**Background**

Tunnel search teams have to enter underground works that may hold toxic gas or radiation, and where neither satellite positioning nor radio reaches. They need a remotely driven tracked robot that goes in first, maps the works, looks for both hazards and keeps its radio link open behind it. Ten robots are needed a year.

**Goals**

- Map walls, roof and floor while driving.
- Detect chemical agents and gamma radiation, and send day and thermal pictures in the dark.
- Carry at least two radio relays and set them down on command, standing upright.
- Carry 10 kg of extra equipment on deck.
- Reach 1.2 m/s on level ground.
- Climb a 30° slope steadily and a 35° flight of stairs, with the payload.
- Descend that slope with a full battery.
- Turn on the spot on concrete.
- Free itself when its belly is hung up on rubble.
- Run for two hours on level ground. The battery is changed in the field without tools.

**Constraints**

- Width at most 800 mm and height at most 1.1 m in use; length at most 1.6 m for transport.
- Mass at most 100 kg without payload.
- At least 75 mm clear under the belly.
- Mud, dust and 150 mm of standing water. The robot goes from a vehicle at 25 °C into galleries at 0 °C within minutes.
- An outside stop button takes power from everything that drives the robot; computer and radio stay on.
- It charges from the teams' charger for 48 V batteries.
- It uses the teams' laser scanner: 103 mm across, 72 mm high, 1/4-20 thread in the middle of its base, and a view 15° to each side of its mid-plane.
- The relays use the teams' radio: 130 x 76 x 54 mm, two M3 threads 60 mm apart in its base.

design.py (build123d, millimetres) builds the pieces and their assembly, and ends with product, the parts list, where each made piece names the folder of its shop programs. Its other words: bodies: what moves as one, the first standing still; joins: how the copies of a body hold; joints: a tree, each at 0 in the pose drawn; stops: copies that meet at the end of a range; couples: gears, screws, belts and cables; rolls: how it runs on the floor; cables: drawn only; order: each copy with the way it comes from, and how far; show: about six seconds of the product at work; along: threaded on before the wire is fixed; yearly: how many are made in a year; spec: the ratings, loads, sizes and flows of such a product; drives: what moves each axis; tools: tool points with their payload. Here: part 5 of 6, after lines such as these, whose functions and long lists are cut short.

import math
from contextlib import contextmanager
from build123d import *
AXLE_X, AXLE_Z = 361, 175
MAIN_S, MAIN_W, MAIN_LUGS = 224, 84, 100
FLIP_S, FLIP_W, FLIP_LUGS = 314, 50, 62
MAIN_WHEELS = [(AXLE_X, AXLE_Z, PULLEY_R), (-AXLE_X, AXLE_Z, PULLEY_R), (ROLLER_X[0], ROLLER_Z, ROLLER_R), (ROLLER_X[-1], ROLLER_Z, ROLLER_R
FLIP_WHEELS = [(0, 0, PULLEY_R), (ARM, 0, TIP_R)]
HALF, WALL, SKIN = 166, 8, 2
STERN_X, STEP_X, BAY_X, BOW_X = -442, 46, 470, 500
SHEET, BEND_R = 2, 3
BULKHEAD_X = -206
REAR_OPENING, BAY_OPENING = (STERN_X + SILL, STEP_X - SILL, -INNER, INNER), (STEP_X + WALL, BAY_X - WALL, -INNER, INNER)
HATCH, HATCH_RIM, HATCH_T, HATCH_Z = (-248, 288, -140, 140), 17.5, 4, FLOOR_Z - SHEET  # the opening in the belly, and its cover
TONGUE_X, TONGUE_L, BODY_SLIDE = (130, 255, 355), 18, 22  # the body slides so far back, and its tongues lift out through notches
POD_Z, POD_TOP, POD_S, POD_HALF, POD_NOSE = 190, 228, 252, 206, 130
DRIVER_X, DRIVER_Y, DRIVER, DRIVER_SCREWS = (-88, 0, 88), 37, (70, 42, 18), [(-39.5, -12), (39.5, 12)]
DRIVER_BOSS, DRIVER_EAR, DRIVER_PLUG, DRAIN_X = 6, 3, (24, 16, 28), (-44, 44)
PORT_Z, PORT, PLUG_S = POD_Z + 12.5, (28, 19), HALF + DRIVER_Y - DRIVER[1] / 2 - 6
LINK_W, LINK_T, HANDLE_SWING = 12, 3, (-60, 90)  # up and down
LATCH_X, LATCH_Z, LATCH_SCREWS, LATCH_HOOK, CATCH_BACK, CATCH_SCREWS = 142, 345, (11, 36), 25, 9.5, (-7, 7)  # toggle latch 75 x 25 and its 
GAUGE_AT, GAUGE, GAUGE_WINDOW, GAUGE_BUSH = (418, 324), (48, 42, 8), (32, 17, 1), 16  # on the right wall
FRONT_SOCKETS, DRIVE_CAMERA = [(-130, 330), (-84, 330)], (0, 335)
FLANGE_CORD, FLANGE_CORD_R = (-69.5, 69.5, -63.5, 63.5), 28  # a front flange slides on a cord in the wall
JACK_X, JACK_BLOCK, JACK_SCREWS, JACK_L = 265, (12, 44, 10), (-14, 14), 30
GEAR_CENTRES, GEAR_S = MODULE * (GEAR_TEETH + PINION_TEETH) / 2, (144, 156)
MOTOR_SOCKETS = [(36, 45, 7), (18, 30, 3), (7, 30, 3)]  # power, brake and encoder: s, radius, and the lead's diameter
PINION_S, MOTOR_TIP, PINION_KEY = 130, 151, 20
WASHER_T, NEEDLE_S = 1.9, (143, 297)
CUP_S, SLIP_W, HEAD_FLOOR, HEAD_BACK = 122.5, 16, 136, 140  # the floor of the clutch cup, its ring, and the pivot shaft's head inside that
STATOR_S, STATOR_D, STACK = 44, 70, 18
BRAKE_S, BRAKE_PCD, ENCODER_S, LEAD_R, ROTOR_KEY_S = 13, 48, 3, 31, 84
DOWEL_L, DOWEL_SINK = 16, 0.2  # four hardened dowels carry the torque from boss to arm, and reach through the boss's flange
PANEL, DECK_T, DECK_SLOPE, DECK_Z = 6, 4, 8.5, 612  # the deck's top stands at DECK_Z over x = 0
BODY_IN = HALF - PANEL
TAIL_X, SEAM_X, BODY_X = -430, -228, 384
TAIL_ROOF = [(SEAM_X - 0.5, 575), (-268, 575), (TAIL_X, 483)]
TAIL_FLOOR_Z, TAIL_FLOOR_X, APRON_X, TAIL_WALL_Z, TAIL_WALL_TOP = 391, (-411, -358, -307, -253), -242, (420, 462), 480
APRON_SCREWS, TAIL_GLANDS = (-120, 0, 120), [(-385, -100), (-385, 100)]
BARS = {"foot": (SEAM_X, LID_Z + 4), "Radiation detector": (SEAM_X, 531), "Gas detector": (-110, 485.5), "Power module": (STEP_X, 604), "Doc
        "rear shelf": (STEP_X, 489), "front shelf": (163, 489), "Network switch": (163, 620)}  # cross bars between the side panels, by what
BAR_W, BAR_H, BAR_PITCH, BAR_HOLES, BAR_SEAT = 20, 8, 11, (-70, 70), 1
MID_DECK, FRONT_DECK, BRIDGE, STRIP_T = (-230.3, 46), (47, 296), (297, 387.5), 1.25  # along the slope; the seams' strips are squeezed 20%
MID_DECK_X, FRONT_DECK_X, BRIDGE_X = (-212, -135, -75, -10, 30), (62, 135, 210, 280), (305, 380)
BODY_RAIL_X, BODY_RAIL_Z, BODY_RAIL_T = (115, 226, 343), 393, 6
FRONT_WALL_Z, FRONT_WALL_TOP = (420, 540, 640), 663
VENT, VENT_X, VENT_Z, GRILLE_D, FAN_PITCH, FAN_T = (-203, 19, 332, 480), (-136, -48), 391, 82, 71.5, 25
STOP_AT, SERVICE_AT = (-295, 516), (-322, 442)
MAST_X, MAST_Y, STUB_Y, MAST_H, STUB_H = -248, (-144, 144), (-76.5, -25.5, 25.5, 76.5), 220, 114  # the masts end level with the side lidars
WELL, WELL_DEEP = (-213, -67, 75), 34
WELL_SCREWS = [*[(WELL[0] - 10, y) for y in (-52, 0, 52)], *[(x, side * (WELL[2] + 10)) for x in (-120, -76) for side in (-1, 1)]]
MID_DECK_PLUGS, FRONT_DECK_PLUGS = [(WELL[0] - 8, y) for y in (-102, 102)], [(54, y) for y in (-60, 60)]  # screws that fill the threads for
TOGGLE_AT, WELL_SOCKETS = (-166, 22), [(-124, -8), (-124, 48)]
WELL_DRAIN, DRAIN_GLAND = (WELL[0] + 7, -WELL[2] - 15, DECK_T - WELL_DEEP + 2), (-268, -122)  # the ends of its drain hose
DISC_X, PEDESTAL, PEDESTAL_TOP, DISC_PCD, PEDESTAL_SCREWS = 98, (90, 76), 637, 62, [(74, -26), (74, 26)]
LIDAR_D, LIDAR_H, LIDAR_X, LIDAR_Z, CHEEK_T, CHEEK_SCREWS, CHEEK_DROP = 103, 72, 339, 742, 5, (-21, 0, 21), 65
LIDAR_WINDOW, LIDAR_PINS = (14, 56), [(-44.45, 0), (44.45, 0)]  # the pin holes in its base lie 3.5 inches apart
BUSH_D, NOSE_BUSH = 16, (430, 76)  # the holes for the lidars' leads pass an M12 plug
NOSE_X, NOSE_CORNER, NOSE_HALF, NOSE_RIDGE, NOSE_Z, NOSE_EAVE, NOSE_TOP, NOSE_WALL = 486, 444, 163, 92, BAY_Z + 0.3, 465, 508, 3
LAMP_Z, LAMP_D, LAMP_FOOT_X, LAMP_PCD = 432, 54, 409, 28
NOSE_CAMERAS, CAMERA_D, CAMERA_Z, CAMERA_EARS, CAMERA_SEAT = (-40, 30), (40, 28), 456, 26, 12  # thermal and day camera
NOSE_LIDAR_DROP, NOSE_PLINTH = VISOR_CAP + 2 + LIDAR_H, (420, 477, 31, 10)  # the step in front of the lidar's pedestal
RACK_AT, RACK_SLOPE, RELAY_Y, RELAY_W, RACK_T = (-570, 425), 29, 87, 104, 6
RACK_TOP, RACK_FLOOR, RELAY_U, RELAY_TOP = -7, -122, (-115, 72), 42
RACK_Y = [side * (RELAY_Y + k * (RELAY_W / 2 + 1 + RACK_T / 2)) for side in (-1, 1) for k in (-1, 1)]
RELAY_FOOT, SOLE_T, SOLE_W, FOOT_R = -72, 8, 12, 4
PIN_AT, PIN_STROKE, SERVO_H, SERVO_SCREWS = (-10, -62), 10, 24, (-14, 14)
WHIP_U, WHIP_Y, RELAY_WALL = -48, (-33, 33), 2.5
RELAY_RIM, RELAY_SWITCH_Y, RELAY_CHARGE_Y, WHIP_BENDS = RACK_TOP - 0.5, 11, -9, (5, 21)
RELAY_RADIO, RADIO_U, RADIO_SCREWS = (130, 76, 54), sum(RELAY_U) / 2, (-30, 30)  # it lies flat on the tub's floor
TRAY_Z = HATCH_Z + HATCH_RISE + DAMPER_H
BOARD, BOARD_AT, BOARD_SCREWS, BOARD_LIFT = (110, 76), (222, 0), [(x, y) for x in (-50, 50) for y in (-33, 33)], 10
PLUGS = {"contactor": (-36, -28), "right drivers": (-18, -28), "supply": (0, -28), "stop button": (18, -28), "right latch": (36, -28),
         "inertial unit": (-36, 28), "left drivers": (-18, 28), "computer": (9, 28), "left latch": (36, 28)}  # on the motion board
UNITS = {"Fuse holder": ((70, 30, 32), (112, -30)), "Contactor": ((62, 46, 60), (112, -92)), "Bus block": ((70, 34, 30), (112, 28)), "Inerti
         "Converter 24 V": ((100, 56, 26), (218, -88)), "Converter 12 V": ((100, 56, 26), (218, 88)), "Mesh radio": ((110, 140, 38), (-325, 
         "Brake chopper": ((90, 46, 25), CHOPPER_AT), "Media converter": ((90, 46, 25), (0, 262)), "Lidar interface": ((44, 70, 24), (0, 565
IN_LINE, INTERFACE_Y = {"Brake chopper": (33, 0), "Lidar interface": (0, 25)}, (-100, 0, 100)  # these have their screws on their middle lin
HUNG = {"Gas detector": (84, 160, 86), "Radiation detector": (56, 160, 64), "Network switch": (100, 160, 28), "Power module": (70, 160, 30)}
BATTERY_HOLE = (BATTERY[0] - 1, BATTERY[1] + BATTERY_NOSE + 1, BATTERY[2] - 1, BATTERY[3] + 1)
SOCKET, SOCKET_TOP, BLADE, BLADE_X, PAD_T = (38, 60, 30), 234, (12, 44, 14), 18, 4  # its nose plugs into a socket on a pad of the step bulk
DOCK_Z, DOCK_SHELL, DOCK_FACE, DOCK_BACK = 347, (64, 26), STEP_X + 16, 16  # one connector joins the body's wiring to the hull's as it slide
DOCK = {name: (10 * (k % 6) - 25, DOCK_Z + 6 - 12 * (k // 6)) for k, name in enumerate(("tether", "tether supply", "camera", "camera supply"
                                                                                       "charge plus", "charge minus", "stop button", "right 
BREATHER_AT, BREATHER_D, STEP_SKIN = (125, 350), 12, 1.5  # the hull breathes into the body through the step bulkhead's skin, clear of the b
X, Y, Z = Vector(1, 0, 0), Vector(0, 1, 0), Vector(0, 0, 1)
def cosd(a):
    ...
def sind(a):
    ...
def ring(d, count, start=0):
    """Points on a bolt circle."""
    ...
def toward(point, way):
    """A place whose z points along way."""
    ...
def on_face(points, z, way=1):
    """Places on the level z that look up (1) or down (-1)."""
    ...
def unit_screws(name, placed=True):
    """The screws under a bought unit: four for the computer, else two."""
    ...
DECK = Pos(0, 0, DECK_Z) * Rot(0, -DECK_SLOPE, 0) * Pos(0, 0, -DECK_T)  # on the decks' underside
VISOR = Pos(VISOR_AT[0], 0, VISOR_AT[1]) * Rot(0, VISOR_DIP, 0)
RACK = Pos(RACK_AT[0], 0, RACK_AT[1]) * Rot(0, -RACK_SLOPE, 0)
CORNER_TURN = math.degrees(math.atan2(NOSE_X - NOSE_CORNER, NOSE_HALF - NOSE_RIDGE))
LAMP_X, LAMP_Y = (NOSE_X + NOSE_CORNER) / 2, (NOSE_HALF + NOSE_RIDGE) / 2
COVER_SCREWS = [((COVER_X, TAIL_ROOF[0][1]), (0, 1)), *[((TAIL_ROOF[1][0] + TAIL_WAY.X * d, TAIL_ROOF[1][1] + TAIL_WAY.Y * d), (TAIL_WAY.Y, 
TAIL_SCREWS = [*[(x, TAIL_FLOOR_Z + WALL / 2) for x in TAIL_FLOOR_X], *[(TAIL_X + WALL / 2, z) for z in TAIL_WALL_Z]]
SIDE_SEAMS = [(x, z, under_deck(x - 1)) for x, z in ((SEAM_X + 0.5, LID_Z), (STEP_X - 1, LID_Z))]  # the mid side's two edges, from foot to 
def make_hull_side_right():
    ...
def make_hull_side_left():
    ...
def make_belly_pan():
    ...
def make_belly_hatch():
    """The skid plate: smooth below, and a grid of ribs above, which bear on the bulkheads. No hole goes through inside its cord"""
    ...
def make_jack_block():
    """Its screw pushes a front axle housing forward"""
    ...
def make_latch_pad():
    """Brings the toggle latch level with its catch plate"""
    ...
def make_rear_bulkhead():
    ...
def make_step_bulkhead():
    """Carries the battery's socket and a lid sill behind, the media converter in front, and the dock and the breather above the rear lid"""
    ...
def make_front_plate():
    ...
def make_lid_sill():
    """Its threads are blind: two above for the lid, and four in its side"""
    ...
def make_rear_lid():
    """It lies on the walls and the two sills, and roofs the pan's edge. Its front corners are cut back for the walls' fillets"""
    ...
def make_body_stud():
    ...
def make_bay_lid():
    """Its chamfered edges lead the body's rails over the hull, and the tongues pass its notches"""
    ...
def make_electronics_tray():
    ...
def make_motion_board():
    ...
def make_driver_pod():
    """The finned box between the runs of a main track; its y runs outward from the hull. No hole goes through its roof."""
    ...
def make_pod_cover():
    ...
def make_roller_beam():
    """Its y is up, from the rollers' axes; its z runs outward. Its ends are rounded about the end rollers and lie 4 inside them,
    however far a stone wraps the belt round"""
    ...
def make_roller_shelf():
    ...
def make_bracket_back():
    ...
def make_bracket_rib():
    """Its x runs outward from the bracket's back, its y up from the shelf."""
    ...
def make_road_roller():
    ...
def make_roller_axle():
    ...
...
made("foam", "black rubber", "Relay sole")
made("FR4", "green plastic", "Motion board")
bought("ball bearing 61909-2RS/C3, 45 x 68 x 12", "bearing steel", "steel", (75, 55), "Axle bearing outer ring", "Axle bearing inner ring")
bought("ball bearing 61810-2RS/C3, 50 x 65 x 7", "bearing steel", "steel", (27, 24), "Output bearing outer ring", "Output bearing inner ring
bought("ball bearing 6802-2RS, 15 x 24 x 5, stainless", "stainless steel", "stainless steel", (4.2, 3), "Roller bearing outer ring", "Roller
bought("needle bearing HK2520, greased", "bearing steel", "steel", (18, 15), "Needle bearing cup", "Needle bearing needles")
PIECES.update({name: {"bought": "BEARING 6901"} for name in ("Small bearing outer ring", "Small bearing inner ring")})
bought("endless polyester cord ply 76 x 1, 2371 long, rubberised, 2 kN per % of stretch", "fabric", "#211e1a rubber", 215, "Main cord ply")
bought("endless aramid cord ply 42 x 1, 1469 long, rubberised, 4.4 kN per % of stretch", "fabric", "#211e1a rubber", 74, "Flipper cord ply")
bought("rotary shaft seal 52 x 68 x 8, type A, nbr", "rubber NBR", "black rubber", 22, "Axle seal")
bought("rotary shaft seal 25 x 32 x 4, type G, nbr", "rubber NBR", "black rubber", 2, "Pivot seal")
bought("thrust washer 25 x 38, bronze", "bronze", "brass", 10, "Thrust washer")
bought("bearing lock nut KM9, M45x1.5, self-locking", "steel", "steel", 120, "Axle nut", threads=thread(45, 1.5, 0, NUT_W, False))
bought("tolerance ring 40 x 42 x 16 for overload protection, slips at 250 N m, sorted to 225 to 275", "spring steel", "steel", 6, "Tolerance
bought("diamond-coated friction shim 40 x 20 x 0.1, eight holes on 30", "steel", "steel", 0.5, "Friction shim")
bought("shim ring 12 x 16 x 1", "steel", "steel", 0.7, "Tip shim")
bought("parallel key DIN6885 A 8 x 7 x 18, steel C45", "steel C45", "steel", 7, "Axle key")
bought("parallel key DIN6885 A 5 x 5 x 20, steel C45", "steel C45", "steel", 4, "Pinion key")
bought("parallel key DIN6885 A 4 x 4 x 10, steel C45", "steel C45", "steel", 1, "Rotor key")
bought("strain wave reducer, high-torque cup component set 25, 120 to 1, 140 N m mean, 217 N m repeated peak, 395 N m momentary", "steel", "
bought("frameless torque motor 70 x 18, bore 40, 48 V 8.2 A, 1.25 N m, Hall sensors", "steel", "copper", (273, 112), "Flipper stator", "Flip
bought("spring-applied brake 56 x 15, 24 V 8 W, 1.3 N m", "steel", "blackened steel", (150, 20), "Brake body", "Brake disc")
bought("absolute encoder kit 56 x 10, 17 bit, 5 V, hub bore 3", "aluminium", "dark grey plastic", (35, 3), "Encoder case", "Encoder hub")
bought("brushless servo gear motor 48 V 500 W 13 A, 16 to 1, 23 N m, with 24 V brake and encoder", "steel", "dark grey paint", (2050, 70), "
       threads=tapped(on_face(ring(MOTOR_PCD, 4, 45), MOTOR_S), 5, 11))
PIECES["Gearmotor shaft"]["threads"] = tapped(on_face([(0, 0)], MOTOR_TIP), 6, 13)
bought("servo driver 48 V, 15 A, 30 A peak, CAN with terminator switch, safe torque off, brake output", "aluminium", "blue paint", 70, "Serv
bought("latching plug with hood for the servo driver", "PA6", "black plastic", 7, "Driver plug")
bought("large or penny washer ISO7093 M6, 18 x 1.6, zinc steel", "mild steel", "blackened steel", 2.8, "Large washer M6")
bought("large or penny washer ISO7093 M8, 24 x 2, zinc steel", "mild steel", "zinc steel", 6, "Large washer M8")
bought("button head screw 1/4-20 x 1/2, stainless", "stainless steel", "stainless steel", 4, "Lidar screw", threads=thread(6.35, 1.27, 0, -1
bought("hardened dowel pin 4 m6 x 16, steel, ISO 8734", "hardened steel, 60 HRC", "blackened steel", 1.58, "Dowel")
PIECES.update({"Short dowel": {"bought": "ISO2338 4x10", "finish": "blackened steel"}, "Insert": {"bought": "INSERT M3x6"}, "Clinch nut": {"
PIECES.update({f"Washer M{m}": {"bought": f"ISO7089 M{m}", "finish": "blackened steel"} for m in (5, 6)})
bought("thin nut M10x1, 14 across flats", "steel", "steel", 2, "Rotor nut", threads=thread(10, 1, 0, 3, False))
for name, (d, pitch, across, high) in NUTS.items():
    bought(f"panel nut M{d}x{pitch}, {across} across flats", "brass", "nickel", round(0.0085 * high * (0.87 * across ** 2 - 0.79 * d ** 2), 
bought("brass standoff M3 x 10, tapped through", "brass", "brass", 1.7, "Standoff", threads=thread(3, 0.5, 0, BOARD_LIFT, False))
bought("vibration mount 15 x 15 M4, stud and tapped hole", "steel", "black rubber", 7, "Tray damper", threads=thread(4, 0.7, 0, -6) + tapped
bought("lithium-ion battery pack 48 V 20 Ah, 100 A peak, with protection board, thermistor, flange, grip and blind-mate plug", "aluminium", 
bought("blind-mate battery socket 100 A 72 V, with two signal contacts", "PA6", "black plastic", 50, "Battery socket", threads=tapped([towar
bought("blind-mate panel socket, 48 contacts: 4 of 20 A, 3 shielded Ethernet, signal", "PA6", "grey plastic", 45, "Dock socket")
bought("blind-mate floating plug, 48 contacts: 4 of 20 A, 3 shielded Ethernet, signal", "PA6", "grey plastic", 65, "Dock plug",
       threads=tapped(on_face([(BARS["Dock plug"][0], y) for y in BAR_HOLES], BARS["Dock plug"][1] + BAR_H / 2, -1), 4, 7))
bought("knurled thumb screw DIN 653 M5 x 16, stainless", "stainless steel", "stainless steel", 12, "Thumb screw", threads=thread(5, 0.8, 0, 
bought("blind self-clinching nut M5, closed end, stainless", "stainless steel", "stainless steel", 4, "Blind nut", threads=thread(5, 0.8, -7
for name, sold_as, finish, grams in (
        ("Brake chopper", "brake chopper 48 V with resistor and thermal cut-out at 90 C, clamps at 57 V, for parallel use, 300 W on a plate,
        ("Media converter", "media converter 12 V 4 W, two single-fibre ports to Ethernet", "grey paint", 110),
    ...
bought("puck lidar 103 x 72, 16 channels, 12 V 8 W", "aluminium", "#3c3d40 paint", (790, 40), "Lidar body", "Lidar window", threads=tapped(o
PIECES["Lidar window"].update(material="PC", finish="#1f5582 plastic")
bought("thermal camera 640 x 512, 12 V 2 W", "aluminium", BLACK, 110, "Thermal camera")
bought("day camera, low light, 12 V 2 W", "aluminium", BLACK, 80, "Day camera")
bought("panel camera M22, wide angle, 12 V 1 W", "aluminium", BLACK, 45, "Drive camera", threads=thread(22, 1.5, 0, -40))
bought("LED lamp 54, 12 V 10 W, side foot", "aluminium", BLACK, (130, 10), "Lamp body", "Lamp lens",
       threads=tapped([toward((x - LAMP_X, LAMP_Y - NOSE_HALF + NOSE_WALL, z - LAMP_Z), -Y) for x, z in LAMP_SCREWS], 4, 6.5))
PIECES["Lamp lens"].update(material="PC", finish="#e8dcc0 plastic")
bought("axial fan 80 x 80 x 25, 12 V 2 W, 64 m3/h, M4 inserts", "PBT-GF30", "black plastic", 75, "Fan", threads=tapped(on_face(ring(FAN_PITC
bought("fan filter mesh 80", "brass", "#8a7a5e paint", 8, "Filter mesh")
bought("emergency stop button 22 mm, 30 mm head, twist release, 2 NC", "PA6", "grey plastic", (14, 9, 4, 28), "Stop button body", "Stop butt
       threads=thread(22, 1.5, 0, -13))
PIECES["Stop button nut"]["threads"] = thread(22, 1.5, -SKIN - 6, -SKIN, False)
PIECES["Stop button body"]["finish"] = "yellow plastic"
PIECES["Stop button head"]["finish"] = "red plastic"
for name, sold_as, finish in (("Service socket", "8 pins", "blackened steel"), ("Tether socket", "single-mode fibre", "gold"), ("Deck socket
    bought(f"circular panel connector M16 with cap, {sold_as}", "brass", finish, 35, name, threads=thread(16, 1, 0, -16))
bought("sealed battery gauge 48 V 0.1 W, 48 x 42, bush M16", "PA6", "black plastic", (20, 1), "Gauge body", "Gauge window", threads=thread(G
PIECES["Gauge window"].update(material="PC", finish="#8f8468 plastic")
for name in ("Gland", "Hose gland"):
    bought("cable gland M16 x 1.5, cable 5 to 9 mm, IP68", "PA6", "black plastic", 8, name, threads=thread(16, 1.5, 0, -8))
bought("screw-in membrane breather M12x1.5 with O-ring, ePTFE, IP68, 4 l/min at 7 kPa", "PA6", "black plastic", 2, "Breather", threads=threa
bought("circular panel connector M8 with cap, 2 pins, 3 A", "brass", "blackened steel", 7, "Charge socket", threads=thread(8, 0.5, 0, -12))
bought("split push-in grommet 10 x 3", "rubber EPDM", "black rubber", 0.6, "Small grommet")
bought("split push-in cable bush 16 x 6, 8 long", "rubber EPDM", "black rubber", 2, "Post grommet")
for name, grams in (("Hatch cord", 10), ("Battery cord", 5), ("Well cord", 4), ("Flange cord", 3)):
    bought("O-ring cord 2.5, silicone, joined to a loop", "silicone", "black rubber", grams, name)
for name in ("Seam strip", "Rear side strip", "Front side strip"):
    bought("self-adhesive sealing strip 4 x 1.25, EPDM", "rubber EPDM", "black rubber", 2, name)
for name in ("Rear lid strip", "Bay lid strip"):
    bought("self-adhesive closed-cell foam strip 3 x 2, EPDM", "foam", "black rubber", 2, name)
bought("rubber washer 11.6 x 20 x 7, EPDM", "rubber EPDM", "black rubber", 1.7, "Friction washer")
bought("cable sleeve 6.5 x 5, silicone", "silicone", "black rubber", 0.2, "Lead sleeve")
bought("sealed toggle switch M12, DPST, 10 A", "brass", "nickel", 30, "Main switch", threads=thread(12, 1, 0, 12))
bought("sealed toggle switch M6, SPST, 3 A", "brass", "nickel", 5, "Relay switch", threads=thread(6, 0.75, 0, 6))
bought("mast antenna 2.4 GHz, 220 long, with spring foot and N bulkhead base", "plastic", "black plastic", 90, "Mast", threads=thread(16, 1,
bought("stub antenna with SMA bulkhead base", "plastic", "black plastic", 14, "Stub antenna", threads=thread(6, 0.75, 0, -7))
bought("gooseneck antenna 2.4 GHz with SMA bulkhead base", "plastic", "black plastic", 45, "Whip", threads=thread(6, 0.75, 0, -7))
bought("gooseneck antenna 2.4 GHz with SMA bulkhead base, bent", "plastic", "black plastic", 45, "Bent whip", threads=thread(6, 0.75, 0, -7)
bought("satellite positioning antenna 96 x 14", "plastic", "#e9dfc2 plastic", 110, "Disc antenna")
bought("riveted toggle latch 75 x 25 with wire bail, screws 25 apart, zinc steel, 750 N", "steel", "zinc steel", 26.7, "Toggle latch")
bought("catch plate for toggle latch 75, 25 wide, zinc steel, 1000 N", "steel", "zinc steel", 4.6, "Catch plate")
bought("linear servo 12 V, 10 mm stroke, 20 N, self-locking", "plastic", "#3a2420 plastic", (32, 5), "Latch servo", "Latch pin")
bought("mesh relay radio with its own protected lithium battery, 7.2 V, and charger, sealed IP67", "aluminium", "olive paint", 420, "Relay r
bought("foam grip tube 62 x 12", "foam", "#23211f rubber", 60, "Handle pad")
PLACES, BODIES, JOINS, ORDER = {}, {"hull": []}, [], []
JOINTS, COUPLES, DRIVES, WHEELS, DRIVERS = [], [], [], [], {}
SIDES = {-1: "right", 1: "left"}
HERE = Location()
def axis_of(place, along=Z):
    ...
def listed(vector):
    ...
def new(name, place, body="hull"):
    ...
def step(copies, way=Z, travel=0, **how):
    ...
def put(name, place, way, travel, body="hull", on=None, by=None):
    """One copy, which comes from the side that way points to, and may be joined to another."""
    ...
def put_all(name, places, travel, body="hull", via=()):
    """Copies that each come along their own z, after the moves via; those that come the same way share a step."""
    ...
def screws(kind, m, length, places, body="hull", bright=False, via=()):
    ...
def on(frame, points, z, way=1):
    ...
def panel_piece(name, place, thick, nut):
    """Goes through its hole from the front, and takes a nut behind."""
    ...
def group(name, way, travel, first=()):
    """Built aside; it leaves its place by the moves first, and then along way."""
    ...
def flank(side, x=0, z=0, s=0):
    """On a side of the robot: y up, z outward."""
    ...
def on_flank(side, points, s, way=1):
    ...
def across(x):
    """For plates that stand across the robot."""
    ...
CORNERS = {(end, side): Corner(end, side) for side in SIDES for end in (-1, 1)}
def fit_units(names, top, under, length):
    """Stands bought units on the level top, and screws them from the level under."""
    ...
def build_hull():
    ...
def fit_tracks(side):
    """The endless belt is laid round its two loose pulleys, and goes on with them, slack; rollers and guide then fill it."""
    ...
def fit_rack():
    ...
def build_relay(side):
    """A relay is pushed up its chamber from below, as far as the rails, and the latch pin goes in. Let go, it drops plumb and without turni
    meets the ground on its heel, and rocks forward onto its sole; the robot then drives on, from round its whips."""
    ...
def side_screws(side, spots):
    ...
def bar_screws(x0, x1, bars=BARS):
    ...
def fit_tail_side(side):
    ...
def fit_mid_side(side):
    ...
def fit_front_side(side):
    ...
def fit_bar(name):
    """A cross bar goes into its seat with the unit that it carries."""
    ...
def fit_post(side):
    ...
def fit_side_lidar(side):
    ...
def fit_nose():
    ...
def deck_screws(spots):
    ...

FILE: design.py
def fit_decks():
    up = axis_of(DECK)
    with group("mid deck", up, 80):
        deck = put("Mid deck", DECK, up, 0)
        for x, end in zip(MID_DECK, (-1, 1)):
            put("Seam strip", DECK * Pos(x + end * STRIP_T / 2, 0, 0), up, 10, on=deck, by="glue")
        with group("well", -up, 20):
            well = put("Switch well", DECK, up, 0)
            JOINS.extend([insert, well, "press"] for insert in put_all("Insert", on(DECK, WELL_SCREWS, 0), 10))  # knurled, and melted in
            put("Well cord", DECK, up, 10)
            floor = DECK * Pos(0, 0, DECK_T - WELL_DEEP)
            put("Main switch", floor * Pos(*TOGGLE_AT, -3), -up, 40)
            put_all("Panel nut M12", on(floor, [TOGGLE_AT], 0), 35)
            for place in on(floor, WELL_SOCKETS, 0):
                panel_piece("Deck socket", place, 3, "Panel nut M16")
        screws("button", 3, 10, on(DECK, WELL_SCREWS, DECK_T), bright=True)
    with group("front deck", up, 130):
        deck = put("Front deck", DECK, up, 0)
        put("Seam strip", DECK * Pos(FRONT_DECK[1] + STRIP_T / 2, 0, 0), up, 10, on=deck, by="glue")
        put("Small grommet", DECK * Pos(DISC_X, 0, 0) * Rot(180, 0, 0), -up, 10, on=deck, by="press")
        put("Antenna pedestal", HERE, Z, 10)
        screws("tapping", 3.9, 16, on(DECK, PEDESTAL_SCREWS, 0, -1))
        put("Disc antenna", Pos(DISC_X, 0, PEDESTAL_TOP), Z, 10)
        screws("tapping", 2.9, 9.5, on(Pos(DISC_X, 0, 0), ring(DISC_PCD, 3, 60), PEDESTAL_TOP + 3))
    deck_screws(MID_DECK_X + FRONT_DECK_X)
    screws("button", 3, 4, on(DECK, MID_DECK_PLUGS + FRONT_DECK_PLUGS, DECK_T), bright=True)
    with group("tail cover", Z, 110):
        put("Tail cover", HERE, Z, 0)
        for name, spots, nut in (("Mast", MAST_Y, "Panel nut M16"), ("Stub antenna", STUB_Y, "Panel nut M6")):
            put_all(name, on_face([(MAST_X, y) for y in spots], TAIL_ROOF[0][1] + SHEET), 15)
            put_all(nut, on_face([(MAST_X, y) for y in spots], TAIL_ROOF[0][1], -1), 15)
    screws("button", 3, 8, [toward((x + u * SHEET, side * (HALF - PANEL / 2), z + v * SHEET), (u, 0, v)) for (x, z), (u, v) in COVER_SCREWS for side in SIDES], bright=True)


def build_body():
    """Built and tested on the bench, from its right side. It is lowered onto the hull and slid forward, under the studs and into the dock;
    the two toggle latches alone keep it there."""
    mid_bars, front_bars = ("foot", "Radiation detector", "Gas detector", "Power module", "Dock plug"), ("rear shelf", "front shelf", "Network switch")
    wall_screws = [(BODY_X - WALL / 2, z) for z in FRONT_WALL_Z]
    with group("body", Z, 120, first=[X * -BODY_SLIDE]):
        fit_mid_side(-1)
        put("Foot bar", Pos(SEAM_X, 0, BARS["foot"][1]), Y, 340)
        for name in mid_bars[1:]:
            fit_bar(name)
        side_screws(-1, bar_screws(SEAM_X, STEP_X, mid_bars))
        fit_tail_side(-1)
        fit_front_side(-1)
        side_screws(-1, bar_screws(TAIL_X, SEAM_X) + bar_screws(STEP_X, BODY_X, mid_bars))
        with group("computer", Y, 340):
            shelf = BARS["rear shelf"][1]
            put("Computer", Pos(*UNITS["Computer"][1], shelf + BAR_H / 2), Z, 0)
            put_all("Cross bar", [Pos(BARS[name][0], 0, shelf) * Rot(180, 0, 0) for name in front_bars[:2]], 10)
            screws("button", 4, 14, on_face(unit_screws("Computer"), shelf - BAR_H / 2, -1))
        fit_bar("Network switch")
        side_screws(-1, bar_screws(TAIL_X, BODY_X, front_bars))
        with group("tail", -X, 210):
            put("Tail floor", Pos(0, 0, TAIL_FLOOR_Z), Z, 0)
            fit_units(["Mesh radio"], TAIL_FLOOR_Z + WALL, TAIL_FLOOR_Z + WALL - SKIN, 8)
            for name, place in zip(("Gland", "Gland", "Hose gland"), on_face([*TAIL_GLANDS, DRAIN_GLAND], TAIL_FLOOR_Z + WALL - SKIN, -1)):
                panel_piece(name, place, SKIN, "Gland nut")
            put("Tail apron", across(APRON_X), X, 10)
            screws("button", 4, 10, [toward((APRON_X + 1.5, y, TAIL_FLOOR_Z + WALL / 2), X) for y in APRON_SCREWS])
        side_screws(-1, TAIL_SCREWS[:-2])
        with group("rack", -X, 20):
            put("Tail wall", across(TAIL_X), Z, 0)
            fit_rack()
        side_screws(-1, TAIL_SCREWS[-2:])
        with group("front wall", X, 30):
            wall = across(BODY_X - WALL)
            put("Front wall", wall, Z, 0)
            put_all("Lidar interface", [wall * Pos(y, UNITS["Lidar interface"][1][1], 0) * Rot(180, 0, 0) for y in INTERFACE_Y], 10)
            screws("button", 4, 8, on(wall, [(y + u, z) for y in INTERFACE_Y for u, z in unit_screws("Lidar interface")], 1.5))
            fit_nose()
        screws("countersunk", 3, 16, on_flank(-1, wall_screws, HALF))
        fit_mid_side(1)
        side_screws(1, bar_screws(SEAM_X, STEP_X))
        fit_tail_side(1)
        side_screws(1, bar_screws(TAIL_X, SEAM_X) + TAIL_SCREWS)
        fit_front_side(1)
        side_screws(1, bar_screws(STEP_X, BODY_X))
        screws("countersunk", 3, 16, on_flank(1, wall_screws, HALF))
        for side in SIDES:
            fit_post(side)
        put("Bridge", DECK, axis_of(DECK), 60)
        deck_screws(BRIDGE_X)
        for side in SIDES:
            fit_side_lidar(side)
        fit_decks()
    for side in SIDES:
        latch = flank(side, LATCH_X, LATCH_Z, HALF + BODY_RAIL_T) * Rot(0, 0, 90 + 90 * side)
        put("Latch pad", latch * Pos(0, 0, -BODY_RAIL_T), Y * side, 20)
        step([new("Toggle latch", latch)], path=[listed(X * -3.3), listed(Y * side * 25)])
        screws("button", 4, 14, on(latch, [(x, 0) for x in LATCH_SCREWS], 1.2), bright=True)


build_hull()
build_body()
for side in SIDES:
    build_relay(side)
    fit_tracks(side)



CABLES = []


def lead(d, *corners, finish="black rubber", body="hull"):
    """A cable along straight runs, with a bend of 3.3 diameters' radius at each corner."""
    points = [Vector(p) for p in corners]
    ways = [(b - a).normalized() for a, b in zip(points, points[1:])]
    through = [(points[0], ways[0])]
    for corner, before, after in zip(points[1:], ways, ways[1:]):
        reach = 3.3 * d * math.tan(math.radians(before.get_angle(after)) / 2)
        through += [(corner - before * reach, before), (corner + after * reach, after)]
    through.append((points[-1], ways[-1]))
    CABLES.append({"d": d, "finish": finish, "through": [[body, listed(p), listed(way)] for p, way in through]})


def face_of(name, x=0, y=0, copy=0):
    """On the face of a bought unit that is opposite its screws."""
    size, place = HUNG.get(name) or UNITS[name][0], PLACES[name][copy]
    return (place * Pos(x, -y if name in HUNG else y, size[2])).position


def plug(name):
    return Vector(BOARD_AT[0] + PLUGS[name][0], BOARD_AT[1] + PLUGS[name][1], TRAY_Z + SHEET + BOARD_LIFT + 1.6)


def up_to(point, z):
    return Vector(*tuple(point)[:2], z)


def arch(d, a, b, z, **more):
    """Up from a, across on the level z, and down to b."""
    lead(d, a, up_to(a, z), up_to(b, z), b, **more)


def dock(name, x):
    """In line with a lead's contacts in the dock."""
    return Vector(x, *DOCK[name])

def wire_drives(side):
    def to_driver(k, d, offset, z, lane, start, **more):
        """Up to the level z, along a lane beside the battery, and down to the plug of driver k."""
        x, level, gate = DRIVER_X[k] + offset[0], PORT_Z + offset[1], BULKHEAD_X - 12 if start[-1][0] < 0 else DRIVER_X[k] + 70
        lead(d, *start, up_to(start[-1], z), (gate, side * lane, z), (x, side * lane, z), (x, side * lane, level), (x, side * (PLUG_S - DRIVER_PLUG[2]), level), **more)
    for end, k in ((-1, 0), (1, 2)):
        x = end * AXLE_X
        to_driver(k, 5, (0, 3), 282, 130, [(x, side * (STATOR_S - 5), AXLE_Z + LEAD_R), (x, side * 10, AXLE_Z + LEAD_R)])  # phases and Hall sensors
        to_driver(k, 3, (-7 * end, -4), 274, 137, [(x - end * 12, side * 21, AXLE_Z + 25.3)])  # brake
        to_driver(k, 3, (7 * end, -4), 267, 137, [(x - end * 12, side * 5, AXLE_Z + 25.3)])  # encoder
    for (s, r, d), offset, z, lane in zip(MOTOR_SOCKETS, ((-7, 3), (-8, -4.5), (-3, -4.5)), (256, 242, 235), (118, 104, 98)):
        to_driver(1, d, offset, z, lane, [(GEAR_CENTRES - AXLE_X, side * s, AXLE_Z + r + 6)])
    to_driver(1, 7, (7, 3), 256, 118, [tuple(face_of("Bus block", 26, side * 8))], finish="orange rubber")
    to_driver(1, 4, (6, -4.5), 230, 104, [tuple(plug(f"{SIDES[side]} drivers"))], finish="violet rubber")
    for a, b in zip(DRIVER_X, DRIVER_X[1:]):
        for d, y, finish in ((7, -3, "orange rubber"), (4, 4, "violet rubber")):
            lead(d, *[(x, side * (HALF + DRIVER_Y + y), POD_Z + 9) for x in (a + DRIVER[0] / 2, b - DRIVER[0] / 2)], finish=finish)


def wire_hull():
    under_socket, low = Vector(STEP_X - SOCKET[0] / 2, 0, SOCKET_TOP - SOCKET[2]), TRAY_Z + 18
    for name, y, finish in (("Fuse holder", -22, "red rubber"), ("Bus block", 22, "black rubber")):  # through the middle of the bulkhead's window
        lead(8, under_socket + Y * y, up_to(under_socket + Y * y, low), (face_of(name, -UNITS[name][0][0] / 2).X, y, low), finish=finish)
    arch(8, face_of("Fuse holder", 26), face_of("Contactor", 24), 205, finish="red rubber")
    arch(8, face_of("Contactor", -8), face_of("Bus block", -8, -6), 215, finish="red rubber")
    for k, side in enumerate(SIDES):
        chopper, bus = face_of("Brake chopper", copy=k), face_of("Bus block", -17, side * 7)
        lead(5, chopper, (chopper.X, side * 104, chopper.Z), (bus.X + 60, side * 62, 292), up_to(bus, 280), bus, finish="orange rubber")
    arch(4, face_of("Fuse holder", 10, -6), face_of("Converter 24 V", -36, 10), 184, finish="red rubber")
    arch(4, face_of("Fuse holder", 10, 8), face_of("Converter 12 V", -36, -10), 192, finish="red rubber")
    arch(4, face_of("Bus block", 10, 10), face_of("Converter 12 V", -36, 16), 172)
    arch(4, face_of("Converter 12 V", 45), face_of("Converter 24 V", 45), 158)
    arch(4, face_of("Converter 24 V", 4), plug("supply"), 160, finish="red rubber")
    arch(3, face_of("Contactor", 8, -16), plug("contactor"), 218)
    arch(3, face_of("Inertial unit", 12, -12), plug("inertial unit"), 154, finish="violet rubber")
    for end, u, z, finish in ((face_of("Fuse holder", 19, 10), -2, 248, "red rubber"), (face_of("Bus block", 8, -9), 2, 226, "black rubber")):
        lead(2.5, (GAUGE_AT[0] + u, GAUGE_BUSH - HALF, GAUGE_AT[1]), (GAUGE_AT[0] + u, -140, GAUGE_AT[1]), (GAUGE_AT[0] + u, -70, z), (200, -2, z), up_to(end, z), end, finish=finish)
    for name, d, end, finish in (("12 V", 6, face_of("Converter 12 V", -10), "red rubber"), ("charge plus", 4, face_of("Fuse holder", -20), "red rubber"),
                                 ("charge minus", 4, face_of("Bus block", -28, -7), "black rubber"), ("stop button", 4, plug("stop button"), "yellow rubber"),
                                 ("computer", 4, plug("computer"), "violet rubber"), ("right latch", 5, plug("right latch"), "black rubber"), ("left latch", 5, plug("left latch"), "black rubber")):
        lead(d, dock(name, DOCK_FACE), dock(name, end.X), up_to(end, 240), end, finish=finish)
    wake = dock("main switch", DOCK_FACE + 28)  # it goes to the pack's protection board
    lead(4, dock("main switch", DOCK_FACE), wake, (wake.X, 0, 176), up_to(under_socket, 176), under_socket)
    for (y, z), port in zip(FRONT_SOCKETS, ((-37, 16), (-37, 7))):  # the fibres
        end = face_of("Media converter", *port)
        lead(3, end, end + X * 40, (330, y / 2, z), (400, y, z), (BAY_X - 16, y, z), finish="yellow rubber")
    for name, v, x, finish in (("tether", 12, 104, "grey rubber"), ("tether supply", -4, 112, "red rubber")):
        end = face_of("Media converter", DOCK[name][0] + 5, v)
        lead(4, dock(name, DOCK_FACE), dock(name, x), (x, end.Y, end.Z), end, finish=finish)
    for name, finish in (("camera", "grey rubber"), ("camera supply", "red rubber")):
        y = DRIVE_CAMERA[0] + DOCK[name][0]
        lead(4, dock(name, DOCK_FACE), dock(name, 290), (390, y, DRIVE_CAMERA[1]), (BAY_X - 40, y, DRIVE_CAMERA[1]), finish=finish)
    for y, z in FRONT_SOCKETS:  # the caps' lanyards
        lead(1.5, *[(BAY_X + u, y + v, z - w) for u, v, w in ((17, 0, 10.5), (17, 0, 22), (30, -14, 36), (47, -8, 62), (47, 16, 62), (28, 22, 34), (6, 0, 20), (6, 0, 8.5))], finish="steel")


def wire_body():
    def up_into(name, d, x, y, z, *start, finish="grey rubber"):
        """On the level z to under a hung unit, and up to its plug."""
        end = face_of(name, x, y)
        lead(d, *start, up_to(end, z), end, finish=finish)

    def data(d, row, y, z, *start):
        up_into("Network switch", d, (23, 40)[row], y, z, *start)

    def power(d, y, z, *start):
        up_into("Power module", d, -26, y, z, *start, finish="red rubber")

    def supply(y, x, *start):
        """A sensor's 12 V: by way of x, level, into the nearer end of the power module."""
        outlet = face_of("Power module", math.copysign(HUNG["Power module"][0] / 2, x - STEP_X), y) + Z * 7
        lead(3, *start, (x, y, outlet.Z), outlet, finish="red rubber")

    def by_interface(k, port, outlet, z, *start):
        """A lidar's cable, on the level z to under its interface box and up into it; from there its Ethernet and its 12 V."""
        (_, long, high), place = UNITS["Lidar interface"][0], PLACES["Lidar interface"][k]
        end, link, feed = (place * Pos(0, long / 2, high / 2)).position, face_of("Lidar interface", 0, 20, k), face_of("Lidar interface", 0, -12, k)
        lead(6, *start, up_to(end, z), end, finish="grey rubber")
        data(5, 1, port, link.Z, link, link - X * 30)
        supply(outlet, 240, feed, feed - X * 30)

    def from_dock(name, x, z):
        return dock(name, DOCK_BACK), dock(name, x), up_to(dock(name, x), z)

    def under_well(place, depth):
        return (DECK * Pos(*place, DECK_T - WELL_DEEP - depth)).position
    computer, (long, _, high) = face_of("Computer"), UNITS["Computer"][0]
    rear, front, aisle, (stop_x, stop_z) = computer.X - long / 2, computer.X + long / 2, -176, STOP_AT
    for name, y, port in (("tether", -30, -18), ("camera", -10, 18)):
        data(4, 0, y, 408, *from_dock(name, -6, 408))
        supply(port, -14, *from_dock(f"{name} supply", -14, 420))
    lead(4, *from_dock("computer", -6, 398), (computer.X, 20, 398), (computer.X, 20, computer.Z - high), finish="violet rubber")
    power(6, 24, 450, *from_dock("12 V", -22, 450))
    lead(4, *from_dock("stop button", aisle, 420), (aisle, -94, 490), (stop_x, -94, stop_z), (stop_x, 47 - BODY_IN - SKIN, stop_z), finish="yellow rubber")
    lead(4, *from_dock("main switch", aisle, 480), under_well(TOGGLE_AT, 40), under_well(TOGGLE_AT, 23))
    for name, y, finish in (("charge plus", -3, "red rubber"), ("charge minus", 3, "black rubber")):
        lead(4, *from_dock(name, aisle + 12, 502), *[under_well(WELL_SOCKETS[0], depth) + Y * y for depth in (44, 16)], finish=finish)
    for side, (x, y) in zip(SIDES, TAIL_GLANDS):
        servo = RACK * Pos(PIN_AT[0] + 9.5, side * (max(RACK_Y) + 12), PIN_AT[1] - 23)  # its lead runs along the plate, clear of the falling relay
        bend = (servo * Pos(104, 0, 0)).position
        lead(5, *from_dock(f"{SIDES[side]} latch", aisle - 16, 376), (aisle - 16, y, 424), (x, y, 424), (x, y, 314), (bend.X, side * 140, 314), bend, servo.position)
        lidar = (LIDAR_X, side * (HALF + 11), LIDAR_Z - LIDAR_D / 2)
        by_interface(1 + side, side * 70, side * 60, 505, lidar, up_to(lidar, 505), (LIDAR_X, side * 140, 505))
        inward, lamp = Vector(-cosd(CORNER_TURN), -side * sind(CORNER_TURN), 0), Vector(LAMP_X, side * LAMP_Y, LAMP_Z + 5)
        power(5, side * 72, lamp.Z, lamp + inward * 34, lamp + inward * 90, (230, side * 72, lamp.Z))
        for k, x in enumerate(VENT_X):
            fan, z = (x, side * 150, VENT_Z + 40), 470 - 8 * k
            power(2.5, side * (42 + 14 * k), z, fan, up_to(fan, z), (-30, side * 110, z))
    outlet = (VISOR * Pos(0, LIDAR_D / 2, LIDAR_WINDOW[0] / 2 - NOSE_LIDAR_DROP)).position
    by_interface(1, 50, 20, 470, outlet, (*NOSE_BUSH, outlet.Z), (*NOSE_BUSH, 470))
    for y, port, feed in zip(NOSE_CAMERAS, (-50, 30), (-20, 40)):
        back = NOSE_X - CAMERA_SEAT - 36
        data(4, 1, port, CAMERA_Z, (back, y, CAMERA_Z))
        supply(feed, 252, (back, y + 10, CAMERA_Z - 10), (350, y + 10, CAMERA_Z - 10), (252, feed, CAMERA_Z - 10))
    gas, radiation = face_of("Gas detector", HUNG["Gas detector"][0] / 2, -50) + Z * 25, face_of("Radiation detector", 10, BAR_HOLES[1] + 10) + Z * 40
    data(3, 0, -50, gas.Z, gas)
    data(3, 0, 70, 540, radiation, radiation + Y * 20, (150, radiation.Y + 20, 540))
    supply(-36, -30, gas + Y * 14, (-30, gas.Y + 14, gas.Z))
    supply(64, -12, radiation + Z * 12, radiation + Z * 12 + Y * 32, (-60, radiation.Y + 32, 560))
    for side, to, port in ((1, lambda *a: data(5, 0, 50, *a), 52), (-1, lambda *a: power(4, -24, *a), -52)):
        radio = face_of("Mesh radio", 44, port)
        to(454, radio, up_to(radio, 454), (-200, side * 88, 454), (-50, side * 88, 454))
    data(6, 1, 0, computer.Z - 30, (front, 0, computer.Z - 30))
    for d, y, finish in ((5, -8, "red rubber"), (3, 8, "violet rubber")):  # the computer's supply, and its CAN line to the power module
        end = face_of("Power module", -28, y)
        lead(d, (rear, y, 520), up_to(end, 520), end, finish=finish)
    lead(4, face_of("Power module", HUNG["Power module"][0] / 2, 40) + Z * 24, face_of("Network switch", -HUNG["Network switch"][0] / 2, 40) + Z * 6, finish="red rubber")
    lead(4, under_well(WELL_SOCKETS[1], 16), under_well(WELL_SOCKETS[1], 46), (rear, WELL_SOCKETS[1][1], 515), finish="grey rubber")
    x, z = SERVICE_AT
    lead(4, (x, 16 - BODY_IN - SKIN, z), (x, -112, z), (-250, -106, 476), (-150, -104, 505), (-40, -63, 505), (rear, -63, 505), finish="grey rubber")
    lead(3, (DISC_X - 1, 0, PEDESTAL_TOP), (DISC_X - 1, 0, computer.Z))
    for spots, stud in ((MAST_Y, 10), (STUB_Y, 7)):
        for y in spots:
            start, end = Vector(MAST_X, y, TAIL_ROOF[0][1] + SHEET - stud), face_of("Mesh radio", 20, y * 0.4)
            lead(3, start, *([up_to(start, 490), (end.X, y, 470)] if y in MAST_Y else [up_to(start, 552)]), up_to(end, 470), end)
    spigot = (DECK * Pos(WELL_DRAIN)).position  # the well's drain hose ends in the open, under the tail
    lead(9, spigot + Y * 8, (spigot.X, DRAIN_GLAND[1], spigot.Z), (*DRAIN_GLAND, spigot.Z - 4), (*DRAIN_GLAND, 360), finish="white rubber")


def wire_relay(side):
    at, radio_top = RACK * Pos(0, side * RELAY_Y, 0), RELAY_FOOT + RELAY_WALL + RELAY_RADIO[2]
    for u, y, v in (*[(WHIP_U, y, RELAY_TOP - 7) for y in WHIP_Y], (WHIP_U, RELAY_SWITCH_Y, RELAY_TOP - RELAY_WALL - 10), (WHIP_U, RELAY_CHARGE_Y, RELAY_TOP - 12)):
        lead(2.5, *[(at * Pos(*p)).position for p in ((u, y, v), (u, y, v - 20), (u + 10, y * 0.7, radio_top + 15), (u + 10, y * 0.7, radio_top))], body=f"{SIDES[side]} relay")


wire_hull()
wire_body()
for side in SIDES:
    wire_drives(side)
    wire_relay(side)


def copies(name, piece):
    return [place * piece for place in PLACES[name]]


def flippers(front, rear):
    return {c.flipper: front if c.end > 0 else rear for c in CORNERS.values()}


if __name__ == "__main__":
    assembly = Compound(children=[
        *copies("Belly pan", make_belly_pan()),  # Belly pan
        *copies("Clinch nut", turned([(4, -0.9), (5.4, -0.9), (5.4, 0), (7.9, 0), (7.9, 2), (4, 2)])),  # Clinch nut
        *copies("Lid sill", make_lid_sill()),  # Lid sill
        *copies("Handle rod", make_handle_rod()),  # Handle rod
        *copies("Handle lug right", make_handle_lug_right()),  # Handle lug right
        *copies("Friction washer", sleeve(11.6, 20, -3.5, 3.5)),  # Friction washer
        *copies("Handle lug left", make_handle_lug_left()),  # Handle lug left
        *copies("Handle pad", make_handle_pad()),  # Handle pad
        *copies("Handle link", make_handle_link()),  # Handle link
        *copies("Button screw M5x12", make_button_screw(5, 12)),  # Button screw M5x12
        *copies("Button screw M5x10", make_button_screw(5, 10)),  # Button screw M5x10
        *copies("Hull side right", make_hull_side_right()),  # Hull side right
        *copies("Gauge body", make_gauge_body()),  # Gauge body
        *copies("Gauge window", make_gauge_window()),  # Gauge window
        *copies("Panel nut M16", make_nut(16, 19, 2.5)),  # Panel nut M16
        *copies("Driver pod", make_driver_pod()),  # Driver pod
        *copies("Servo driver", make_servo_driver()),  # Servo driver
        *copies("Button screw M3x8", make_button_screw(3, 8)),  # Button screw M3x8
        *copies("Pod cover", make_pod_cover()),  # Pod cover
        *copies("Button screw M4x16", make_button_screw(4, 16)),  # Button screw M4x16
        *copies("Dowel", turned([(0, 0), (4, 0, 0.6), (4, DOWEL_L, 0.6), (0, DOWEL_L)])),  # Dowel
        *copies("Motor mount", make_motor_mount()),  # Motor mount
        *copies("Gearmotor case", make_gearmotor_case()),  # Gearmotor case
        *copies("Gearmotor shaft", make_gearmotor_shaft()),  # Gearmotor shaft
        *copies("Button screw M5x16", make_button_screw(5, 16)),  # Button screw M5x16
        *copies("Pinion key", make_key(5, 5, PINION_KEY)),  # Pinion key
        *copies("Track pinion", make_track_pinion()),  # Track pinion
        *copies("Large washer M6", sleeve(6.4, 18, 0, 1.6)),  # Large washer M6
        *copies("Button screw M6x12", make_button_screw(6, 12)),  # Button screw M6x12
        *copies("Button screw M4x10", make_button_screw(4, 10)),  # Button screw M4x10
        *copies("Rear bulkhead", make_rear_bulkhead()),  # Rear bulkhead
        *copies("Step bulkhead", make_step_bulkhead()),  # Step bulkhead
        *copies("Battery socket", make_battery_socket()),  # Battery socket
        *copies("Brake chopper", make_unit("Brake chopper")),  # Brake chopper
        *copies("Media converter", make_unit("Media converter")),  # Media converter
        *copies("Button screw M3x14", make_button_screw(3, 14)),  # Button screw M3x14
        *copies("Dock socket", make_dock_socket()),  # Dock socket
        *copies("Button screw M4x8", make_button_screw(4, 8)),  # Button screw M4x8
        *copies("Breather", make_breather()),  # Breather
        *copies("Breather nut", make_nut(BREATHER_D, 15, 2.8)),  # Breather nut
        *copies("Front plate", make_front_plate()),  # Front plate
        *copies("Tether socket", make_capped_socket()),  # Tether socket
        *copies("Drive camera", make_drive_camera()),  # Drive camera
        *copies("Panel nut M22", make_nut(22, 26, 3)),  # Panel nut M22
        *copies("Stainless button screw M3x6", make_button_screw(3, 6)),  # Stainless button screw M3x6
        *copies("Hull side left", make_hull_side_left()),  # Hull side left
        *copies("Rear housing", make_rear_housing()),  # Rear housing
        *copies("Front housing", make_front_housing()),  # Front housing
        *copies("Flange cord", make_cord(FLANGE_CORD, FLANGE_CORD_R)),  # Flange cord
        *copies("Axle bearing outer ring", race(58, 68, 12)),  # Axle bearing outer ring
        *copies("Axle bearing inner ring", race(45, 52, 12)),  # Axle bearing inner ring
        *copies("Axle seal", make_seal(52, 68, 8)),  # Axle seal
        *copies("Hollow axle", make_hollow_axle()),  # Hollow axle
        *copies("Bearing spacer", make_bearing_spacer()),  # Bearing spacer
        *copies("Needle bearing cup", make_needle_cup()),  # Needle bearing cup
        *copies("Needle bearing needles", sleeve(25, 29.9, 1.1, 18.9)),  # Needle bearing needles
        *copies("Pivot seal", make_seal(25, 32, 4)),  # Pivot seal
        *copies("Axle key", make_key(8, 7, 18)),  # Axle key
        *copies("Track gear", make_track_gear()),  # Track gear
        *copies("Axle nut", make_axle_nut()),  # Axle nut
        *copies("Pivot shaft", make_pivot_shaft()),  # Pivot shaft
        *copies("Rod plug", make_rod_plug()),  # Rod plug
        *copies("Sense rod", make_sense_rod()),  # Sense rod
        *copies("Thrust washer", race(25.1, 38, WASHER_T)),  # Thrust washer
        *copies("Tolerance ring", sleeve(40, 42, 0, SLIP_W)),  # Tolerance ring
        *copies("Gear case", make_gear_case()),  # Gear case
        *copies("Output bearing outer ring", race(58, 65, 7)),  # Output bearing outer ring
        *copies("Output bearing inner ring", race(50, 55, 7)),  # Output bearing inner ring
        *copies("Clutch hub", make_clutch_hub()),  # Clutch hub
        *copies("Friction shim", make_friction_shim()),  # Friction shim
        *copies("Flexspline", make_flexspline()),  # Flexspline
        *copies("Clamp ring", make_clamp_ring()),  # Clamp ring
        *copies("Cap screw M6x12", make_cap_screw(6, 12)),  # Cap screw M6x12
        *copies("Circular spline", make_circular_spline()),  # Circular spline
        *copies("Cap screw M4x16", make_cap_screw(4, 16)),  # Cap screw M4x16
        *copies("Cap screw M6x16", make_cap_screw(6, 16)),  # Cap screw M6x16
        *copies("Motor cup", make_motor_cup()),  # Motor cup
        *copies("Lead sleeve", sleeve(5.2, 6.54, 0, 7.5)),  # Lead sleeve
        *copies("Flipper stator", make_stator()),  # Flipper stator
        *copies("Rotor shaft", make_rotor_shaft()),  # Rotor shaft
        *copies("Flipper rotor", sleeve(40, 49.8, STATOR_S - 2, STATOR_S + STACK + 2)),  # Flipper rotor
        *copies("Small bearing outer ring", race(16.4, 24, 6)),  # Small bearing outer ring
        *copies("Small bearing inner ring", race(12, 15.8, 6)),  # Small bearing inner ring
        *copies("Bearing plate", make_bearing_plate()),  # Bearing plate
        *copies("Rotor key", make_key(4, 4, 10)),  # Rotor key
        *copies("Wave generator", make_wave_generator()),  # Wave generator
        *copies("Rotor nut", make_nut(10, 14, 3)),  # Rotor nut
        *copies("Cap screw M4x20", make_cap_screw(4, 20)),  # Cap screw M4x20
        *copies("Brake body", make_brake_body()),  # Brake body
        *copies("Brake disc", make_brake_disc()),  # Brake disc
        *copies("Rod guide", make_rod_guide()),  # Rod guide
        *copies("Encoder case", make_encoder_case()),  # Encoder case
        *copies("Encoder hub", sleeve(3.02, 24, ENCODER_S + 3, BRAKE_S - 2)),  # Encoder hub
        *copies("Button screw M3x30", make_button_screw(3, 30)),  # Button screw M3x30
        *copies("Washer M5", sleeve(5.3, 10, 0, 1)),  # Washer M5
        *copies("Hex screw M5x16", make_hex_screw(5, 16)),  # Hex screw M5x16
        *copies("Axle collar", make_axle_collar()),  # Axle collar
        *copies("Jack block", make_jack_block()),  # Jack block
        *copies("Cap screw M5x30", make_cap_screw(5, JACK_L)),  # Cap screw M5x30
        *copies("Belly hatch", make_belly_hatch()),  # Belly hatch
        *copies("Hatch cord", make_cord(HATCH)),  # Hatch cord
        *copies("Tray damper", make_tray_damper()),  # Tray damper
        *copies("Electronics tray", make_electronics_tray()),  # Electronics tray
        *copies("Fuse holder", make_unit("Fuse holder")),  # Fuse holder
        *copies("Contactor", make_unit("Contactor")),  # Contactor
        *copies("Bus block", make_unit("Bus block")),  # Bus block
        *copies("Inertial unit", make_unit("Inertial unit")),  # Inertial unit
        *copies("Converter 24 V", make_unit("Converter 24 V")),  # Converter 24 V
        *copies("Converter 12 V", make_unit("Converter 12 V")),  # Converter 12 V
        *copies("Standoff", make_nut(3, 5.5, BOARD_LIFT)),  # Standoff
        *copies("Button screw M3x6", make_button_screw(3, 6)),  # Button screw M3x6
        *copies("Motion board", make_motion_board()),  # Motion board
        *copies("Button screw M4x6", make_button_screw(4, 6)),  # Button screw M4x6
        *copies("Countersunk screw M4x10", make_countersunk_screw(4, 10)),  # Countersunk screw M4x10
        *copies("Driver plug", make_driver_plug()),  # Driver plug
        *copies("Rear lid", make_rear_lid()),  # Rear lid
        *copies("Blind nut", turned([(5, -7), (8.02, -7), (8.02, 0), (10, 0), (10, 8, 1), (0, 8), (0, 6), (5, 6)])),  # Blind nut
        *copies("Body stud", make_body_stud()),  # Body stud
        *copies("Battery cord", make_cord(BATTERY_HOLE)),  # Battery cord
        *copies("Bay lid", make_bay_lid()),  # Bay lid
        *copies("Rear lid strip", make_lid_strip(REAR_OPENING)),  # Rear lid strip
        *copies("Bay lid strip", make_lid_strip(BAY_OPENING)),  # Bay lid strip
        *copies("Cap screw M3x10", make_cap_screw(3, 10)),  # Cap screw M3x10
        *copies("Button screw M4x14", make_button_screw(4, 14)),  # Button screw M4x14
        *copies("Battery", make_battery()),  # Battery
        *copies("Thumb screw", make_thumb_screw()),  # Thumb screw
        *copies("Mid side right", make_mid_side_right()),  # Mid side right
        *copies("Rear side strip", make_seam_strip(SIDE_SEAMS[0][2] - SIDE_SEAMS[0][1])),  # Rear side strip
        *copies("Front side strip", make_seam_strip(SIDE_SEAMS[1][2] - SIDE_SEAMS[1][1])),  # Front side strip
        *copies("Vent plate", make_vent_plate()),  # Vent plate
        *copies("Filter mesh", make_filter_mesh()),  # Filter mesh
        *copies("Fan", make_fan()),  # Fan
        *copies("Foot bar", make_foot_bar()),  # Foot bar
        *copies("Cross bar", make_cross_bar()),  # Cross bar
        *copies("Radiation detector", make_unit("Radiation detector")),  # Radiation detector
        *copies("Gas detector", make_unit("Gas detector")),  # Gas detector
        *copies("Power module", make_unit("Power module")),  # Power module
        *copies("Dock plug", make_dock_plug()),  # Dock plug
        *copies("Stainless button screw M4x16", make_button_screw(4, 16)),  # Stainless button screw M4x16
        *copies("Tail side right", make_tail_side_right()),  # Tail side right
        *copies("Stop button body", make_stop_body()),  # Stop button body
        *copies("Stop button head", make_stop_head()),  # Stop button head
        *copies("Stop button nut", make_stop_nut()),  # Stop button nut
        *copies("Stop button contacts", make_stop_contacts()),  # Stop button contacts
        *copies("Service socket", make_capped_socket()),  # Service socket
        *copies("Front side right", make_front_side_right()),  # Front side right
        *copies("Body rail right", make_body_rail_right()),  # Body rail right
        *copies("Catch plate", make_catch_plate()),  # Catch plate
        *copies("Stainless button screw M4x6", make_button_screw(4, 6)),  # Stainless button screw M4x6
        *copies("Computer", make_unit("Computer")),  # Computer
        *copies("Network switch", make_unit("Network switch")),  # Network switch
        *copies("Tail floor", make_tail_floor()),  # Tail floor
        *copies("Mesh radio", make_unit("Mesh radio")),  # Mesh radio
        *copies("Gland", make_gland(5)),  # Gland
        *copies("Gland nut", make_nut(16, 19, 2.8)),  # Gland nut
        *copies("Hose gland", make_gland(9)),  # Hose gland
        *copies("Tail apron", make_tail_apron()),  # Tail apron
        *copies("Tail wall", make_tail_wall()),  # Tail wall
        *copies("Rack plate", make_rack_plate()),  # Rack plate
        *copies("Cap screw M4x6", make_cap_screw(4, 6)),  # Cap screw M4x6
        *copies("Button screw M3x16", make_button_screw(3, 16)),  # Button screw M3x16
        *copies("Rack floor", make_rack_floor()),  # Rack floor
        *copies("Rack rail", make_rack_rail()),  # Rack rail
        *copies("Stainless button screw M3x10", make_button_screw(3, 10)),  # Stainless button screw M3x10
        *copies("Front wall", make_front_wall()),  # Front wall
        *copies("Lidar interface", make_unit("Lidar interface")),  # Lidar interface
        *copies("Nose", make_nose()),  # Nose
        *copies("Post grommet", make_grommet(BUSH_D, 6, 8)),  # Post grommet
        *copies("Lamp body", make_lamp_body()),  # Lamp body
        *copies("Lamp lens", steps_of((LAMP_D, -4, 0.5))),  # Lamp lens
        *copies("Stainless button screw M4x8", make_button_screw(4, 8)),  # Stainless button screw M4x8
        *copies("Nose lid", make_nose_lid()),  # Nose lid
        *copies("Stainless tapping screw 2.9x9.5", make_tapping_screw(2.9, 9.5)),  # Stainless tapping screw 2.9x9.5
        *copies("Thermal camera", make_nose_camera(CAMERA_D[0])),  # Thermal camera
        *copies("Day camera", make_nose_camera(CAMERA_D[1])),  # Day camera
        *copies("Lidar body", make_lidar_body()),  # Lidar body
        *copies("Lidar window", sleeve(96, 101, *LIDAR_WINDOW)),  # Lidar window
        *copies("Lidar screw", make_lidar_screw()),  # Lidar screw
        *copies("Tapping screw 3.9x16", make_tapping_screw(3.9, 16)),  # Tapping screw 3.9x16
        *copies("Visor", make_visor()),  # Visor
        *copies("Countersunk screw M3x16", make_countersunk_screw(3, 16)),  # Countersunk screw M3x16
        *copies("Mid side left", make_mid_side_left()),  # Mid side left
        *copies("Tail side left", make_tail_side_left()),  # Tail side left
        *copies("Front side left", make_front_side_left()),  # Front side left
        *copies("Body rail left", make_body_rail_left()),  # Body rail left
        *copies("Lidar post right", make_lidar_post_right()),  # Lidar post right
        *copies("Stainless button screw M3x4", make_button_screw(3, 4)),  # Stainless button screw M3x4
        *copies("Lidar post left", make_lidar_post_left()),  # Lidar post left
        *copies("Bridge", make_bridge()),  # Bridge
        *copies("Lidar mount", make_lidar_mount()),  # Lidar mount
        *copies("Short dowel", steps_of((4, 0, 10))),  # Short dowel
        *copies("Stainless button screw M4x12", make_button_screw(4, 12)),  # Stainless button screw M4x12
        *copies("Lidar guard", make_lidar_guard()),  # Lidar guard
        *copies("Mid deck", make_mid_deck()),  # Mid deck
        *copies("Seam strip", make_seam_strip()),  # Seam strip
        *copies("Switch well", make_switch_well()),  # Switch well
        *copies("Insert", sleeve(3, 4, -6, 0)),  # Insert
        *copies("Well cord", make_cord((*WELL[:2], -WELL[2], WELL[2]), 4.5)),  # Well cord
        *copies("Main switch", make_toggle(12, (29, 19, 20))),  # Main switch
        *copies("Panel nut M12", make_nut(12, 14, 2)),  # Panel nut M12
        *copies("Deck socket", make_capped_socket()),  # Deck socket
        *copies("Front deck", make_front_deck()),  # Front deck
        *copies("Small grommet", make_grommet(10, 3, DECK_T)),  # Small grommet
        *copies("Antenna pedestal", make_antenna_pedestal()),  # Antenna pedestal
        *copies("Disc antenna", make_disc_antenna()),  # Disc antenna
        *copies("Tapping screw 2.9x9.5", make_tapping_screw(2.9, 9.5)),  # Tapping screw 2.9x9.5

        *copies("Tail cover", make_tail_cover()),  # Tail cover
        *copies("Mast", make_mast()),  # Mast
        *copies("Stub antenna", make_stub_antenna()),  # Stub antenna
        *copies("Panel nut M6", make_nut(6, 8, 2)),  # Panel nut M6
        *copies("Stainless button screw M3x8", make_button_screw(3, 8)),  # Stainless button screw M3x8
        *copies("Latch pad", make_latch_pad()),  # Latch pad
        *copies("Toggle latch", make_toggle_latch()),  # Toggle latch
        *copies("Stainless button screw M4x14", make_button_screw(4, 14)),  # Stainless button screw M4x14
        *copies("Relay tub", make_relay_tub()),  # Relay tub
        *copies("Relay sole", make_relay_sole()),  # Relay sole
        *copies("Relay radio", make_relay_radio()),  # Relay radio
        *copies("Countersunk screw M3x8", make_countersunk_screw(3, 8)),  # Countersunk screw M3x8
        *copies("Relay cap", make_relay_cap()),  # Relay cap
        *copies("Whip", make_whip(WHIP_BENDS[0])),  # Whip
        *copies("Relay switch", make_toggle(6, (13, 8, 10))),  # Relay switch
        *copies("Charge socket", make_charge_socket()),  # Charge socket
        *copies("Panel nut M8", make_nut(8, 10, 2)),  # Panel nut M8
        *copies("Latch servo", make_latch_servo()),  # Latch servo
        *copies("Latch pin", make_latch_pin()),  # Latch pin
        *copies("Main pulley", make_main_pulley()),  # Main pulley
        *copies("Main cord ply", cord_ply(MAIN_WHEELS, MAIN_W)),  # Main cord ply
        *copies("Main belt", make_main_belt()),  # Main belt
        *copies("Roller shelf", make_roller_shelf()),  # Roller shelf
        *copies("Roller beam", make_roller_beam()),  # Roller beam
        *copies("Bracket back", make_bracket_back()),  # Bracket back
        *copies("Bracket rib", make_bracket_rib()),  # Bracket rib
        *copies("Roller axle", make_roller_axle()),  # Roller axle
        *copies("Road roller", make_road_roller()),  # Road roller
        *copies("Roller bearing outer ring", race(20.6, 24, 5)),  # Roller bearing outer ring
        *copies("Roller bearing inner ring", race(15, 18, 5)),  # Roller bearing inner ring
        *copies("Stainless button screw M5x10", make_button_screw(5, 10)),  # Stainless button screw M5x10
        *copies("Carrier post", make_carrier_post()),  # Carrier post
        *copies("Guide carrier", make_guide_carrier()),  # Guide carrier
        *copies("Guide rail", make_guide_rail()),  # Guide rail
        *copies("Countersunk screw M4x16", make_countersunk_screw(4, 16)),  # Countersunk screw M4x16
        *copies("Washer M6", sleeve(6.4, 12, 0, 1.6)),  # Washer M6
        *copies("Cap screw M6x70", make_cap_screw(6, 70)),  # Cap screw M6x70
        *copies("Hub sleeve", make_hub_sleeve()),  # Hub sleeve
        *copies("Flipper frame", make_flipper_frame()),  # Flipper frame
        *copies("Tip hub", make_tip_hub()),  # Tip hub
        *copies("Tip spacer", make_tip_spacer()),  # Tip spacer
        *copies("Tip shim", sleeve(12.05, 16, 0, 1)),  # Tip shim
        *copies("Tip cap", make_tip_cap()),  # Tip cap
        *copies("Tip wheel", make_tip_wheel()),  # Tip wheel
        *copies("Tip axle", make_tip_axle()),  # Tip axle
        *copies("Tip cover", make_tip_cover()),  # Tip cover
        *copies("Stainless countersunk screw M6x16", make_countersunk_screw(6, 16)),  # Stainless countersunk screw M6x16
        *copies("Flipper pulley", make_flipper_pulley()),  # Flipper pulley
        *copies("Flipper cord ply", cord_ply(FLIP_WHEELS, FLIP_W)),  # Flipper cord ply
        *copies("Flipper belt", make_flipper_belt()),  # Flipper belt
        *copies("Flipper disc", make_flipper_disc()),  # Flipper disc
        *copies("Cap screw M6x75", make_cap_screw(6, 75)),  # Cap screw M6x75
        *copies("Flipper arm", make_flipper_arm()),  # Flipper arm
        *copies("Flipper boss", make_flipper_boss()),  # Flipper boss
        *copies("Stainless countersunk screw M5x14", make_countersunk_screw(5, 14)),  # Stainless countersunk screw M5x14
        *copies("Large washer M8", sleeve(8.4, 24, 0, 2)),  # Large washer M8
        *copies("Stainless button screw M8x16", make_button_screw(8, 16)),  # Stainless button screw M8x16
        *copies("Cap screw M6x30", make_cap_screw(6, 30)),  # Cap screw M6x30
        *copies("Bent whip", make_whip(WHIP_BENDS[1])),  # Bent whip
    ])

product = {
    "name": "Tracked tunnel exploration robot",
    "yearly": 10,
    "pieces": PIECES,
    "bodies": BODIES,
    "joins": JOINS,
    "joints": JOINTS,
    "stops": [{"joint": "handle", "at": angle, "between": ["Handle link-1", "Handle lug right-1"]} for angle in HANDLE_SWING],
    "couples": COUPLES,
    "drives": DRIVES,
